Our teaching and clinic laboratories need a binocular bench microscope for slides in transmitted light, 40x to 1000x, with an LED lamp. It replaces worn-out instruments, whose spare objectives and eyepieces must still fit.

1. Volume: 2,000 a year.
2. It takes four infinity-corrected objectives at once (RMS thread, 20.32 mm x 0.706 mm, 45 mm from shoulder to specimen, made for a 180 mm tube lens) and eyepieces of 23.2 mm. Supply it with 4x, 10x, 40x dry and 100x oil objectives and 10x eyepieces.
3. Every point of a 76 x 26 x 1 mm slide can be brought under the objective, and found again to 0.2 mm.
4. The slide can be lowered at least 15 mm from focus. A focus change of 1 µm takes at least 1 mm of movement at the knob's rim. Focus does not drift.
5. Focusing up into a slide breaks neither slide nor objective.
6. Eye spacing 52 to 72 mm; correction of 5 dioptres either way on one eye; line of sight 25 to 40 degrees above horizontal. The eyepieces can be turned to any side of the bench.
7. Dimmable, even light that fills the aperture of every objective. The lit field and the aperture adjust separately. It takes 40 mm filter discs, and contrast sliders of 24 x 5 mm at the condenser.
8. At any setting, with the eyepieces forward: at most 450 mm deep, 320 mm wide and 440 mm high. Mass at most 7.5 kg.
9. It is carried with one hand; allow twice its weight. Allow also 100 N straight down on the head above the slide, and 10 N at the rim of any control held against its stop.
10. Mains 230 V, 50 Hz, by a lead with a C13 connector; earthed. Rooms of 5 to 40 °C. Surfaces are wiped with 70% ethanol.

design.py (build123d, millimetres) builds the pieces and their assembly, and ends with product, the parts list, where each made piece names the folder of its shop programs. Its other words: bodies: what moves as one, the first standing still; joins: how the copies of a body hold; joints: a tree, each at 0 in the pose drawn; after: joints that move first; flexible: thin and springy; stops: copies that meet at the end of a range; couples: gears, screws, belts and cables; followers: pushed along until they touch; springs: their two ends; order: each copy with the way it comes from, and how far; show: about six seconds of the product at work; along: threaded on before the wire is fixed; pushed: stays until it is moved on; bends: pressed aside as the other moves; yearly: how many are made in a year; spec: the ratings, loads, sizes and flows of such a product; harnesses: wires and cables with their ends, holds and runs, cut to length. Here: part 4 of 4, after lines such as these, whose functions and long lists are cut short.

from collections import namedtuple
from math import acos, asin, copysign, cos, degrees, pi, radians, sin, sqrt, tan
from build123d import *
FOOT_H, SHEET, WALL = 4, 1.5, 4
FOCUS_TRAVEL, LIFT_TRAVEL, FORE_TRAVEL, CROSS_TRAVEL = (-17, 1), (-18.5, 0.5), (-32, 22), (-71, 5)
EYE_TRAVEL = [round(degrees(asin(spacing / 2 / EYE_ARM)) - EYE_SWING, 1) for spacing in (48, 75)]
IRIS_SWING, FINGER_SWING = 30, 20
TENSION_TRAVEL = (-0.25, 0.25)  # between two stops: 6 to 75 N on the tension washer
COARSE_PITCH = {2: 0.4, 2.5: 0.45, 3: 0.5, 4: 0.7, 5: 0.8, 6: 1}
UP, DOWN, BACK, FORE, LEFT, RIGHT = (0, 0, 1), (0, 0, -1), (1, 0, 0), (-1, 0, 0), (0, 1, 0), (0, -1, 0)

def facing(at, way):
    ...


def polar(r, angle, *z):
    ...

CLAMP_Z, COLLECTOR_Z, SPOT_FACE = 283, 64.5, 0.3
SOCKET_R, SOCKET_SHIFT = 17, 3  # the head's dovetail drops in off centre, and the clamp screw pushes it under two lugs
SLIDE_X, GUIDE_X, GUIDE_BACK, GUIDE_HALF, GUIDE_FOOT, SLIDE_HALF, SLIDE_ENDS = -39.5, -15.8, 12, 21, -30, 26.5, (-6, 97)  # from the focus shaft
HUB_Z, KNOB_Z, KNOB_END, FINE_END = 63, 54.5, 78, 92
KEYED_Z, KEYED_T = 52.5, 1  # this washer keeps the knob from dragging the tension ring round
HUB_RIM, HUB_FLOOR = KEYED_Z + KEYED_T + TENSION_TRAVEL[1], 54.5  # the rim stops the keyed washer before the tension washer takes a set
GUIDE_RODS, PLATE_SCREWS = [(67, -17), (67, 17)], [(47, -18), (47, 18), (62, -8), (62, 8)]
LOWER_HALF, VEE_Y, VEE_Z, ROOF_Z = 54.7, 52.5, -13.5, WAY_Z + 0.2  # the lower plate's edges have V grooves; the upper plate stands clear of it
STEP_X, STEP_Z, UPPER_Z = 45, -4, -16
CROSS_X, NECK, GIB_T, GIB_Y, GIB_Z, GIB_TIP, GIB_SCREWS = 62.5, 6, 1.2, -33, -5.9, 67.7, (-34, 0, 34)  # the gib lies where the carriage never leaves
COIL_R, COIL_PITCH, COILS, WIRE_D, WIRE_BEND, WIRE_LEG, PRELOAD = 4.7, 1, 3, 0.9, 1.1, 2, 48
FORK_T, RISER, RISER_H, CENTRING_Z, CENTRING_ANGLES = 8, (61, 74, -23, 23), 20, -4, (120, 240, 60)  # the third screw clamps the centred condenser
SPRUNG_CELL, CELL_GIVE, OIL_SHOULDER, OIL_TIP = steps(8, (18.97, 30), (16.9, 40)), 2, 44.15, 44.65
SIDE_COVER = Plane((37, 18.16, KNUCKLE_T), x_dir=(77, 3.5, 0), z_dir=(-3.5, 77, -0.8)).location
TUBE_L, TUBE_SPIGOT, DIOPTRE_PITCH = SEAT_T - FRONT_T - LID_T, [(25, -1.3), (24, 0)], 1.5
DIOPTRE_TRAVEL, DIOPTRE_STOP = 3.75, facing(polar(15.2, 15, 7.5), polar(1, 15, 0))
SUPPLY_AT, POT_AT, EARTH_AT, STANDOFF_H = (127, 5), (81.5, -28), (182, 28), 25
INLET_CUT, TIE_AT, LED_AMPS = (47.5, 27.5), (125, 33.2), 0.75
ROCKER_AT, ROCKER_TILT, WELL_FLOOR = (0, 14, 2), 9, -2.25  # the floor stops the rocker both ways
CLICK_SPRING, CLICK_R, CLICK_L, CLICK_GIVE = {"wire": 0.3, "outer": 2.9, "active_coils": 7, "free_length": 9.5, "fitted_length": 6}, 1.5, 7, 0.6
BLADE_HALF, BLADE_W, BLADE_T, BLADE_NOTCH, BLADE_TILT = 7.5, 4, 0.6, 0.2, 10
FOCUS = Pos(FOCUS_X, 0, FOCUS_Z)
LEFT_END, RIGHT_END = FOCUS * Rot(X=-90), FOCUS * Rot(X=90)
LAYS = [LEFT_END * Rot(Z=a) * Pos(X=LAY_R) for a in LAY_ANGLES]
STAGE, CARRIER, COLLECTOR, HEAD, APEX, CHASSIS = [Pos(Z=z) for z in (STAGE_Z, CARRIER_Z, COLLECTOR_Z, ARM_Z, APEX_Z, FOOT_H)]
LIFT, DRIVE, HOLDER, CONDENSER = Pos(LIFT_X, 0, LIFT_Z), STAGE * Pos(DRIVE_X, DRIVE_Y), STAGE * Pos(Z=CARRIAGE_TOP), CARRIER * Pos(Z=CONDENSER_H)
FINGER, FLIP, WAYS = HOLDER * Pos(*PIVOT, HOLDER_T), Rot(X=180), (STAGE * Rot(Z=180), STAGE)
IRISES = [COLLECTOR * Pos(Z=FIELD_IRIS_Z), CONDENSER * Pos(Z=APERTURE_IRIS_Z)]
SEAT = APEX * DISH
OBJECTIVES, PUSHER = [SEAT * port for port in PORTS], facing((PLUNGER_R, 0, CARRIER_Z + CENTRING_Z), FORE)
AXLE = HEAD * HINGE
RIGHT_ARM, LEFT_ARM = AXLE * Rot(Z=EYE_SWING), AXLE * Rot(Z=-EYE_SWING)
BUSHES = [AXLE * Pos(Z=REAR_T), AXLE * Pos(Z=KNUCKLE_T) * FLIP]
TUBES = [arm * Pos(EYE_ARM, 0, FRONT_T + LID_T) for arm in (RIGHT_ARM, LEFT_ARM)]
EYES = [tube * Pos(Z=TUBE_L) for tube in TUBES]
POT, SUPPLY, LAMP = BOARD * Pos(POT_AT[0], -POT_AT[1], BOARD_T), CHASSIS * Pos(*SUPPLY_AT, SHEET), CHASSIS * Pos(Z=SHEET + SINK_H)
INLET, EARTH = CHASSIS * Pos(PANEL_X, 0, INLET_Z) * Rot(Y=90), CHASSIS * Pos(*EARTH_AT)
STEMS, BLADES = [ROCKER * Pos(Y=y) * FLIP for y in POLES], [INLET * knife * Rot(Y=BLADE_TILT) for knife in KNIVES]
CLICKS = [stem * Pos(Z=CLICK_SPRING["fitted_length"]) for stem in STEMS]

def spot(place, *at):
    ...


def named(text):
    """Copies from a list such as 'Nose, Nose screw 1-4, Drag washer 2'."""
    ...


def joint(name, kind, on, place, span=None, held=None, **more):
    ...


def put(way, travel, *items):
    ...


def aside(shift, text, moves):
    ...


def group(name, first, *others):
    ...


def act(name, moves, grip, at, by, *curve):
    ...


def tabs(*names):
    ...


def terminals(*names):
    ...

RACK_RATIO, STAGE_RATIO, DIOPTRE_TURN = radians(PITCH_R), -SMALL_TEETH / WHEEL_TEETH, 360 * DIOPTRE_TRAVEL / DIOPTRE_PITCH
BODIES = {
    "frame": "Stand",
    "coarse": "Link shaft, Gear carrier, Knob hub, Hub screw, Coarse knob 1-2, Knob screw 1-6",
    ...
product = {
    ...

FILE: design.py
    "joints": [
        joint("coarse", "hinge", "frame", LEFT_END, [t / RACK_RATIO for t in FOCUS_TRAVEL], "Tension washer, Knob hub"),
        joint("fine", "hinge", "coarse", LEFT_END, None, "Fine washer, Coarse knob"),
        joint("first lay", "hinge", "coarse", LAYS[0] * Pos(Z=HUB_Z)), joint("middle", "hinge", "coarse", LEFT_END * Pos(Z=HUB_Z)),
        joint("last lay", "hinge", "coarse", LAYS[1] * Pos(Z=HUB_Z)), joint("pinion", "hinge", "coarse", LEFT_END),
        joint("tension", "screw", "frame", RIGHT_END * Pos(Z=50), [360 * t for t in TENSION_TRAVEL], "Keyed washer, Tension ring", pitch=1),
        joint("keyed", "slide", "frame", RIGHT_END * Pos(Z=KEYED_Z), TENSION_TRAVEL),
        joint("focus", "slide", "frame", FOCUS * Pos(GUIDE_X - 5, 0, 63), FOCUS_TRAVEL),
        joint("fore", "slide", "focus", STAGE * facing((0, 0, VEE_Z), BACK), FORE_TRAVEL),
        joint("fore knob", "hinge", "fore", DRIVE * Pos(Z=-35), [t / RACK_RATIO for t in FORE_TRAVEL], "Drag washer 1, Stage knob 1"),

        joint("cross", "slide", "fore", STAGE * facing((CROSS_X, 0, STEP_Z), LEFT), CROSS_TRAVEL),
        joint("cross knob", "hinge", "fore", DRIVE * Pos(Z=-35), [t / RACK_RATIO for t in CROSS_TRAVEL], "Brake washer, Brake plate"),
        joint("finger", "hinge", "cross", FINGER * FLIP, (0, FINGER_SWING)),
        joint("lift", "slide", "focus", CARRIER * Pos(GUIDE_RODS[0]), LIFT_TRAVEL),  # the centring screws also shift the condenser against the plunger
        joint("lift knob", "hinge", "focus", LIFT * Rot(X=-90), [t / RACK_RATIO for t in LIFT_TRAVEL], "Drag washer 2, Lift collar"),
        joint("field", "hinge", "frame", IRISES[0], (-IRIS_SWING, IRIS_SWING), "Iris 1, Iris lever 1"),
        joint("aperture", "hinge", "lift", IRISES[1], (-IRIS_SWING, IRIS_SWING), "Iris 2, Iris lever 2"),
        joint("turret", "hinge", "frame", SEAT, None, "Detent spring, Turret"),
        joint("dry front", "slide", "turret", OBJECTIVES[2] * Pos(Z=20) * FLIP, (0, CELL_GIVE)), joint("oil front", "slide", "turret", OBJECTIVES[1] * Pos(Z=20) * FLIP, (0, CELL_GIVE)),
        joint("clamp", "screw", "frame", facing((0, -26, CLAMP_Z), RIGHT), (0, 9000), pitch=COARSE_PITCH[3], comes_out=True),
        joint("head", "hinge", "frame", HEAD, None, "Clamp screw, Head dovetail", after={"clamp": 180}),
        joint("right arm", "hinge", "head", BUSHES[0], EYE_TRAVEL, "Hinge washer 1, Head housing"),
        joint("left arm", "hinge", "right arm", BUSHES[1], [2 * a for a in EYE_TRAVEL], "Hinge washer 2, Left housing"),
        joint("dioptre", "screw", "left arm", TUBES[1], (-DIOPTRE_TURN, DIOPTRE_TURN), pitch=DIOPTRE_PITCH),  # damping grease in the thread holds it
        joint("right eyepiece", "slide", "right arm", EYES[0], (0, 20), loose=True), joint("left eyepiece", "slide", "dioptre", EYES[1], (0, 20), loose=True),
        joint("dimmer", "hinge", "frame", POT * Pos(Z=10) * FLIP, (0, 300)),
        joint("switch", "hinge", "frame", INLET * facing(ROCKER_AT, LEFT), (0, 2 * ROCKER_TILT)),
        *[joint(f"plunger {n}", "slide", "switch", click * Pos(Z=2) * FLIP, (0, CLICK_GIVE)) for n, click in enumerate(CLICKS, 1)],
        *[joint(f"blade {n}", "hinge", "frame", blade * Rot(X=90), (0, 2 * BLADE_TILT)) for n, blade in enumerate(BLADES, 1)]],
    "stops": [{"joint": name, "at": at, "between": named(pair)} for name, ends, pair in [
        ("coarse", [FOCUS_TRAVEL[0] / RACK_RATIO], "Focus slide, Focus stop"), ("coarse", [FOCUS_TRAVEL[1] / RACK_RATIO], "Focus slide, Stand"), ("fore", FORE_TRAVEL, "Upper plate, Fore stop"),
        ("cross", CROSS_TRAVEL, "Cross stop, Upper plate"), ("lift", LIFT_TRAVEL, "Lift rack, Stage bracket"), ("finger", (0, FINGER_SWING), "Finger, Stop pin 1"),
        ("field", (-IRIS_SWING, IRIS_SWING), "Iris lever 1, Collector base"), ("aperture", (-IRIS_SWING, IRIS_SWING), "Aperture ring, Condenser body"),
        ("right arm", EYE_TRAVEL, "Stop pin 2, Face plate"), ("left arm", [2 * a for a in EYE_TRAVEL], "Left housing, Stop pin 3"),
        ("dry front", [0], "Lens cell 40x, Objective sleeve 3"), ("dry front", [CELL_GIVE], "Lens cell 40x, Objective mount 3"),
        ("oil front", [0], "Lens cell 100x, Objective sleeve 2"), ("oil front", [CELL_GIVE], "Lens cell 100x, Objective mount 2"),
        ("dioptre", [-DIOPTRE_TURN], "Dioptre sleeve, Dioptre tube"), ("dioptre", [DIOPTRE_TURN], "Dioptre stop, Dioptre tube"),
        ("tension", [360 * TENSION_TRAVEL[0]], "Tension ring, Focus sleeve"), ("tension", [360 * TENSION_TRAVEL[1]], "Tension ring, Keyed washer"),
        ("switch", (0, 2 * ROCKER_TILT), "Rocker, Inlet"), *[(f"blade {n}", (0, 2 * BLADE_TILT), f"Contact blade {n}, Inlet") for n in (1, 2)]] for at in ends],
    "couples": [{"follows": follows, "drive": drive, "ratio": ratio, "between": named(pair)} for follows, drive, ratio, pair in [
        ("first lay", "fine", STAGE_RATIO, "Reduction wheel 1, Input pinion"), ("middle", "first lay", STAGE_RATIO, "Reduction wheel 2, First lay pinion"),
        ("last lay", "middle", STAGE_RATIO, "Reduction wheel 3, Middle pinion"), ("pinion", "last lay", STAGE_RATIO, "Output wheel, Last lay pinion"),
        *[("focus", drive, RACK_RATIO, "Focus rack, Focus pinion") for drive in ("pinion", "coarse")],
        ("fore", "fore knob", RACK_RATIO, "Fore rack, Fore pinion"), ("cross", "cross knob", RACK_RATIO, "Cross rack, Cross pinion"), ("lift", "lift knob", RACK_RATIO, "Lift rack, Lift pinion")]],
    "followers": [{"joint": "keyed", "between": named("Keyed washer, Tension ring"), "toward": -1},
                  *[{"joint": f"blade {n}", "between": named(f"Contact blade {n}, Rocker"), "pushed": True} for n in (1, 2)],
                  *[{"joint": f"plunger {n}", "between": named(f"Rocker plunger {n}, Contact blade {n}"), "toward": -1} for n in (1, 2)]],
    "bends": [named("Detent spring, Turret")],
    "springs": [
        {"copy": "Tension washer-1", "from": ["keyed", spot(RIGHT_END, 0, 0, KEYED_Z + KEYED_T)], "to": ["coarse", spot(RIGHT_END, 0, 0, HUB_FLOOR)]},
        {"copy": "Finger spring-1", "from": ["cross", spot(FINGER, -COIL_R, -WIRE_BEND, 7.1)], "to": ["finger", spot(FINGER, -COIL_R, WIRE_BEND, 0.1)]},
        *[{"copy": f"Objective spring-{n}", "from": ["turret", spot(OBJECTIVES[3 - n], 0, 0, 6)], "to": [body, spot(OBJECTIVES[3 - n], 0, 0, 16)]} for n, body in ((1, "dry front"), (2, "oil front"))],
        *[{"copy": f"Rocker spring-{n}", "from": ["switch", STEMS[n - 1].position], "to": [f"plunger {n}", CLICKS[n - 1].position]} for n in (1, 2)]],
    "order": [  # what is screwed in comes in straight
        {"put": ["Stand-1"]}, *put(DOWN, 45, "Side insert"), *put(RIGHT, 10, "Insert screw 1-2"),
        group("guide", "Focus guide", put(FORE, 15, "Focus rail 1, Focus runner 1", "Focus rail 2, Focus runner 2"),
              aside((0, 0, 7), "Focus runner 1-2", put(FORE, 20, "Rail screw 1-2, Rail screw 5-6")), aside((0, 0, -23), "Focus runner 1-2", put(FORE, 20, "Rail screw 3-4, Rail screw 7-8")),
              put(FORE, 20, "Focus stop", "Focus slide", "Runner screw 1-8"), put(UP, 5, "Guide shim 1-2")),
        *put(DOWN, 170, "@guide"), *put(LEFT, 110, "Focus sleeve"), *put(UP, 15, "Guide screw 1-2"),
        *put(DOWN, 170, "Sleeve screw", "Focus rack"), *put(FORE, 35, "Focus rack screw 1-2"), *put(LEFT, 70, "Thrust collar", "Focus pinion", "Output wheel"),
        group("train", "Gear carrier", put(RIGHT, 20, "Link shaft", "Last lay pinion"), put(LEFT, 25, "Reduction wheel 3", "First lay pinion"), put(LEFT, 160, "Fine shaft"),
              put(LEFT, 30, "Middle pinion", "Reduction wheel 2", "Reduction wheel 1", "Input pinion")),
        *put(LEFT, 150, "@train"), *put(RIGHT, 50, "Tension ring", "Keyed washer", "Tension washer", "Knob hub"), *put(BACK, 25, "Hub screw"),
        group("right fine", "Fine knob 1", put(LEFT, 15, "Fine insert 1")), group("left fine", "Fine knob 2", put(RIGHT, 15, "Fine insert 2")),
        *put(RIGHT, 40, "Coarse knob 1", "Knob screw 1-3", "Fine washer", "@right fine"), *put(LEFT, 40, "Coarse knob 2", "Knob screw 4-6", "Thrust washer", "@left fine"),
        *put(DOWN, 25, "Fine screw 1"), *put(UP, 25, "Fine screw 2"),
        *put(FORE, 190, "Throat cover"), *put(UP, 10, "Cover screw 1-2", "Grille"),
        *put(UP, 35, "Collector base", "Collector lens", "Iris 1, Iris lever 1", "Field ring", "Collector cap", "Field lens"), *put(DOWN, 15, "Collector screw 1-3"),
        group("dimmer", "Driver board", put(DOWN, 15, "Potentiometer, Potentiometer shaft", "Dimmer wheel")),
        group("electrics", "Chassis", put(DOWN, 30, "Standoff 1-4", "Earth stud", "Foot 1-4"), put(BACK, 40, "Inlet, Rocker, Rocker spring 1-2, Rocker plunger 1-2, Contact blade 1-2"),
              put(UP, 30, "Heat sink", "LED", "Star screw 1-2", "Power supply", "@dimmer", "Board screw 1-4", "Earth washer", "Earth nut"), put(DOWN, 15, "Sink screw 1-2", "Supply washer 1-2", "Supply screw 1-2")),
        *put(DOWN, 60, "@electrics", "Chassis screw 1-6", "Bonding washer", "Bonding screw"),
        group("bracket", "Stage bracket", put(BACK, 10, "Dowel 1-2")), *put(FORE, 20, "@bracket", "Bracket screw 1-4"),
        group("lift rack", "Lift rack", put(DOWN, 10, "Lift stop")),
        group("carrier", "Carrier", put(DOWN, 35, "Rod bush 1-2", "Dowel 3"), put(BACK, 55, "Plunger, Plunger pin", "@lift rack"), put(FORE, 20, "Lift rack screw 1-2")),
        group("condenser", "Condenser body", put(DOWN, 60, "Top lens", "Condenser lens", "Iris 2, Iris lever 2", "Aperture ring", "Condenser base"), put(FORE, 10, "Aperture scale")),
        *put(FORE, 50, "@carrier"), *put(UP, 80, "Guide rod 1-2"), *put(FORE, 10, "Rod screw 1-2"), *put(FORE, 70, "@condenser"),
        *[step for k, a in enumerate(CENTRING_ANGLES, 1) for step in put(polar(1, a, 0), 25, f"Centring screw {k}")],
        group("brake", "Cross shaft", put(FORE, 10, "Brake clip"), put(UP, 20, "Brake plate", "Brake washer", "Brake spring", "Cross pinion")),  # the pinion is pressed flush with the shaft's end
        group("drive", "Drive block", put(DOWN, 15, "Drive column"), put(UP, 70, "Fore pinion"), put(DOWN, 35, "Drag washer 1", "Stage insert 1", "Stage knob 1"), put(UP, 90, "@brake"), put(DOWN, 25, "Cross insert", "Cross knob")),
        group("carriage", "Carriage", put(DOWN, 10, "Cross rack"), put(UP, 10, "Cross rack screw 1-2"), put(RIGHT, 10, "End screw 2")),
        group("table", "Upper plate", put(DOWN, 15, "Way 1-2", "Way screw 1-6"), put(LEFT, 20, "Way set screw 1-2"), put(RIGHT, 160, "@carriage", "Gib"), put(BACK, 10, "Gib screw 1-3"), put(UP, 15, "Cross stop")),
        group("lower plate", "Lower plate", put(DOWN, 15, "Fore rack", "Fore rack screw 1-2", "Vernier", "Vernier screw 1-2"), put(FORE, 10, "End screw 1")),
        group("holder", "Slide holder", put(UP, 15, "Stop pin 1", "Finger", "Finger spring", "Finger cap", "Pivot screw"), put(DOWN, 10, "Pivot nut")),
        *put(UP, 25, "@lower plate", "Plate screw 1-4"),
        *aside((0, 0, LIFT_TRAVEL[0]), BODIES["lift"] + ", " + BODIES["aperture"], put(FORE, 140, "@table")),  # with the condenser racked down
        *put(RIGHT, 85, "Lift pinion"), *put(LEFT, 30, "Drag washer 2", "Lift collar", "Stage insert 2", "Stage knob 2"), *put(FORE, 10, "Collar screw"),
        *put(DOWN, 15, "Fore stop", "@drive", "Block screw 1-2"),
        group("nosepiece", "Nose", put(SEAT, 30, "Detent spring", "Detent screw 1-2", "Ball cage", "Turret ball 1-18", "Turret", "Turret ring", "Turret bearing", "Turret spring", "Turret screw")),
        *put(DOWN, 25, "@nosepiece"), *put(UP, 15, "Nose screw 1-4"),
        *[step for k, inside in enumerate((["Lens cell 4x", "Objective mount 1", "Weak doublet 1"],
                                           ["Lens cell 100x", "Front cell", "Oil front lens", "Oil meniscus", "Oil doublet", "Oil back doublet", "Objective spring 2", "Objective mount 2"],
                                           ["Lens cell 40x", "Dry front lens", "Dry doublet", "Dry back doublet", "Objective spring 1", "Objective mount 3"],
                                           ["Lens cell 10x", "Medium doublet", "Weak doublet 2", "Objective mount 4"]))
          for step in (group(inside[0], f"Objective sleeve {k + 1}", put(OBJECTIVES[k] * FLIP, 45, *inside)),
                       {"put": ["@" + inside[0]], "path": [Plane(OBJECTIVES[k]).z_dir * 6, (-70, 0, 0) if k == 0 else (0, 90 if k == 1 else -90, 0)]})],
        {"put": ["@holder"], "path": [(0, 0, 1), (0, 110, 0)]}, *put(UP, 8, "Thumbscrew 1-2"),
        group("left lid", "Left lid", put(AXLE * FLIP, 10, "Rhomboid prism")),
        group("binocular", "Right housing", put(AXLE, 65, "Stop pin 3", "Left housing", "Hinge washer 2", "Hinge bush 2", "@left lid", "Tube flange", "Lid screw 1-5", "Eyepiece tube", "Dioptre tube", "Dioptre sleeve"),
              put(TUBES[1] * DIOPTRE_STOP, 5, "Dioptre stop"), put(LEFT_ARM * SIDE_COVER, 5, "Side cover", "Side screw 1-2")),
        group("head base", "Head dovetail", put(DOWN, 10, "Tube lens"), put(UP, 15, "Head plate", "Dovetail screw 1-3", "Inclining prism")),
        group("tubes", "Rear lid", put(AXLE, 45, "Stop pin 2", "Splitter prism", "Path block", "@binocular"), put(AXLE * FLIP, 12, "Rear lid screw 1-3")),
        group("head", "Head housing", put(AXLE, 15, "Face plate", "@tubes"), put(AXLE * FLIP, 12, "Hinge washer 1", "Hinge bush 1"), put(DOWN, 40, "@head base", "Head screw 1-4")),
        {"put": ["@head"], "path": [(0, -SOCKET_SHIFT, 0), (0, 0, 30)]}, *put(RIGHT, 25, "Clamp screw"),
        *[step for n, side in ((1, "right"), (2, "left")) for step in (
            group(side, f"Eyepiece barrel {n}", put(AXLE, 25, f"Eye lens {2 * n - 1}", f"Lens spacer {2 * n - 1}", f"Eye lens {2 * n}", f"Lens spacer {2 * n}", f"Eye cap {n}")), *put(AXLE, 20, "@" + side))]],
    "spec": {
        "size": [391, 208, 383], "grams": 6300, "volts": 230, "watts": 5, "meets": ["ethanol"], "range_c": [5, 40],
        "mates": [["Turret-1", "RMS nosepiece"], ["Objective mount-1", "RMS objective"]],
        "work": [{"drive": drive, "by": "finger", "out": out, "travel": end - start, "newtons": force} for drive, out, (start, end), force in (
            ("coarse", "focus", FOCUS_TRAVEL, 2), ("fore knob", "fore", FORE_TRAVEL, 1), ("cross knob", "cross", CROSS_TRAVEL, 1), ("lift knob", "lift", LIFT_TRAVEL, 1))],
        "acts": [
            act("switch on", "switch", "Rocker", spot(INLET, 7, 14, 6), [*named("Rocker spring 1-2"), *[named(f"Rocker plunger {n}, Contact blade {n}") for n in (1, 2)]],
                (0, 3.1), (7, 2.3), (ROCKER_TILT, 0), (11, -0.7), (2 * ROCKER_TILT, -1.4)),
            act("set the brightness", "dimmer", "Dimmer wheel", spot(CHASSIS, POT_AT[0], POT_AT[1] - 15, 6), ["grease"], (0, 8), (300, 8)),
            act("open the slide holder", "finger", "Finger", spot(FINGER, -27, 6, 6.5), ["Finger spring-1"], (0, 2.1), (FINGER_SWING, 3)),
            act("scan across", "cross knob", "Cross knob", spot(DRIVE, 0, -10, -94), [named("Brake washer, Brake plate"), "grease"], (0, 35), (-720, 35)),
            act("scan fore and aft", "fore knob", "Stage knob 1", spot(DRIVE, 0, -13, -70), [named("Drag washer 1, Stage knob 1"), "grease"], (0, 25), (-360, 25)),
            act("focus coarsely", "coarse", "Coarse knob 1", spot(RIGHT_END, 30.5, 0, 66), [named("Tension washer, Knob hub"), "grease"], (-200, 280), (0, 280)),
            act("focus finely", "fine", "Fine knob 1", spot(RIGHT_END, 24.5, 0, 85), [named("Fine washer, Coarse knob 1"), "grease"], (0, 5), (360, 5)),
            act("set the eye spacing", "left arm", "Left housing", spot(LEFT_ARM, 64, 0, 80), [named("Hinge washer 2, Left housing"), "grease"], (0, 3), (20, 3)),
            act("set the dioptre", "dioptre", "Dioptre sleeve", spot(TUBES[1], 15, 0, 30), ["grease"], (0, 40), (360, 40)),
            act("focus the condenser", "lift knob", "Stage knob 2", spot(LIFT, 0, 60, 13), [named("Drag washer 2, Lift collar"), "grease"], (-200, 55), (0, 55)),
            act("set the aperture", "aperture", "Aperture ring", spot(CARRIER, -36.5, 0, 7), ["friction of the iris blades"], (-IRIS_SWING, 30), (IRIS_SWING, 30)),
            act("change the objective", "turret", "Turret ring", spot(SEAT, -36, 0, 5), ["Detent spring-1", named("Detent spring, Turret"), "grease"],
                (0, 40), (1, 210), (4, 40), (86, 40), (89, -80), (90, 40))]},
    "harnesses": [
        {"name": "Mains", "after": "Earth nut-1",
         "ends": {"inlet": tabs("L", "N"), "switch in": tabs("1", "2")}, "runs": [{"via": ["inlet", 66, "switch in"], "cover": "sleeve"}],
         "wires": [["L", "inlet.L", "switch in.1", "0.75 mm2 brown", 0.1], ["N", "inlet.N", "switch in.2", "0.75 mm2 blue", 0.1]]},
        {"name": "Switched mains", "after": "Earth nut-1",
         "ends": {"switch out": tabs("1a", "2a"), "supply": terminals("L", "N")}, "runs": [{"via": ["switch out", 70, (166, 8, 46), "supply"], "cover": "sleeve"}],
         "wires": [["L1", "switch out.1a", "supply.L", "0.75 mm2 brown", 0.1], ["N1", "switch out.2a", "supply.N", "0.75 mm2 blue", 0.1]]},
        {"name": "Earth", "after": "Board screw-4",  # its ring goes under the washer and nut
         "ends": {"inlet": tabs("E"), "stud": {"on": "Earth stud-1", "by": "ring M4", "at": spot(EARTH, 0, 0, SHEET), "out": RIGHT}, "supply": terminals("PE")},
         "runs": [["inlet", 50, "stud"], ["stud", 40, "supply"]],
         "wires": [["PE", "inlet.E", "stud.1", "0.75 mm2 green-yellow"], ["PE", "stud.1", "supply.PE", "0.75 mm2 green-yellow"]]},
        {"name": "Five volts", "after": "Earth nut-1",
         "ends": {"supply": terminals("V-", "V+"), "board": {"board": "Driver board-1", "ref": "J1"}},
         "holds": {"tie": {"tie": "Chassis-1", "at": spot(CHASSIS, *TIE_AT, 3), "along": FORE}}, "runs": [["supply", 70, (165, 33, 14), "tie", 70, (90, 31, 9), "board"]],
         "wires": [["+5V", "supply.V+", "board.1", "AWG24 red", LED_AMPS], ["GND", "supply.V-", "board.2", "AWG24 black", LED_AMPS]]},
        {"name": "Lamp", "after": "Earth nut-1",
         "ends": {"board": {"board": "Driver board-1", "ref": "J2"}, "led": {"on": "LED-1", "by": "solder", "at": spot(LAMP, 7, 0, 1.6), "out": BACK, "row": LEFT, "pitch": 6}},
         "runs": [["board", 75, (52, 11, 14), (34, 4, 34), "led"]],
         "wires": [["+5V", "board.1", "led.1", "AWG24 red", LED_AMPS], ["LED-", "board.2", "led.2", "AWG24 black", LED_AMPS]]}],
    "show": [
        {"move": {"switch": 18, "dimmer": 200, "coarse": -150}, "seconds": 1}, {"light": True, "seconds": 0.3},
        {"move": {"finger": FINGER_SWING, "right arm": 10, "left arm": 20}, "seconds": 0.8}, {"move": {"finger": 0, "cross knob": -480, "fore knob": -200}, "seconds": 1.3},
        {"move": {"turret": 90}, "seconds": 1}, {"move": {"coarse": 0, "field": 25, "aperture": -20, "lift knob": -30}, "seconds": 1}, {"move": {"fine": 180}, "seconds": 0.8}],
}
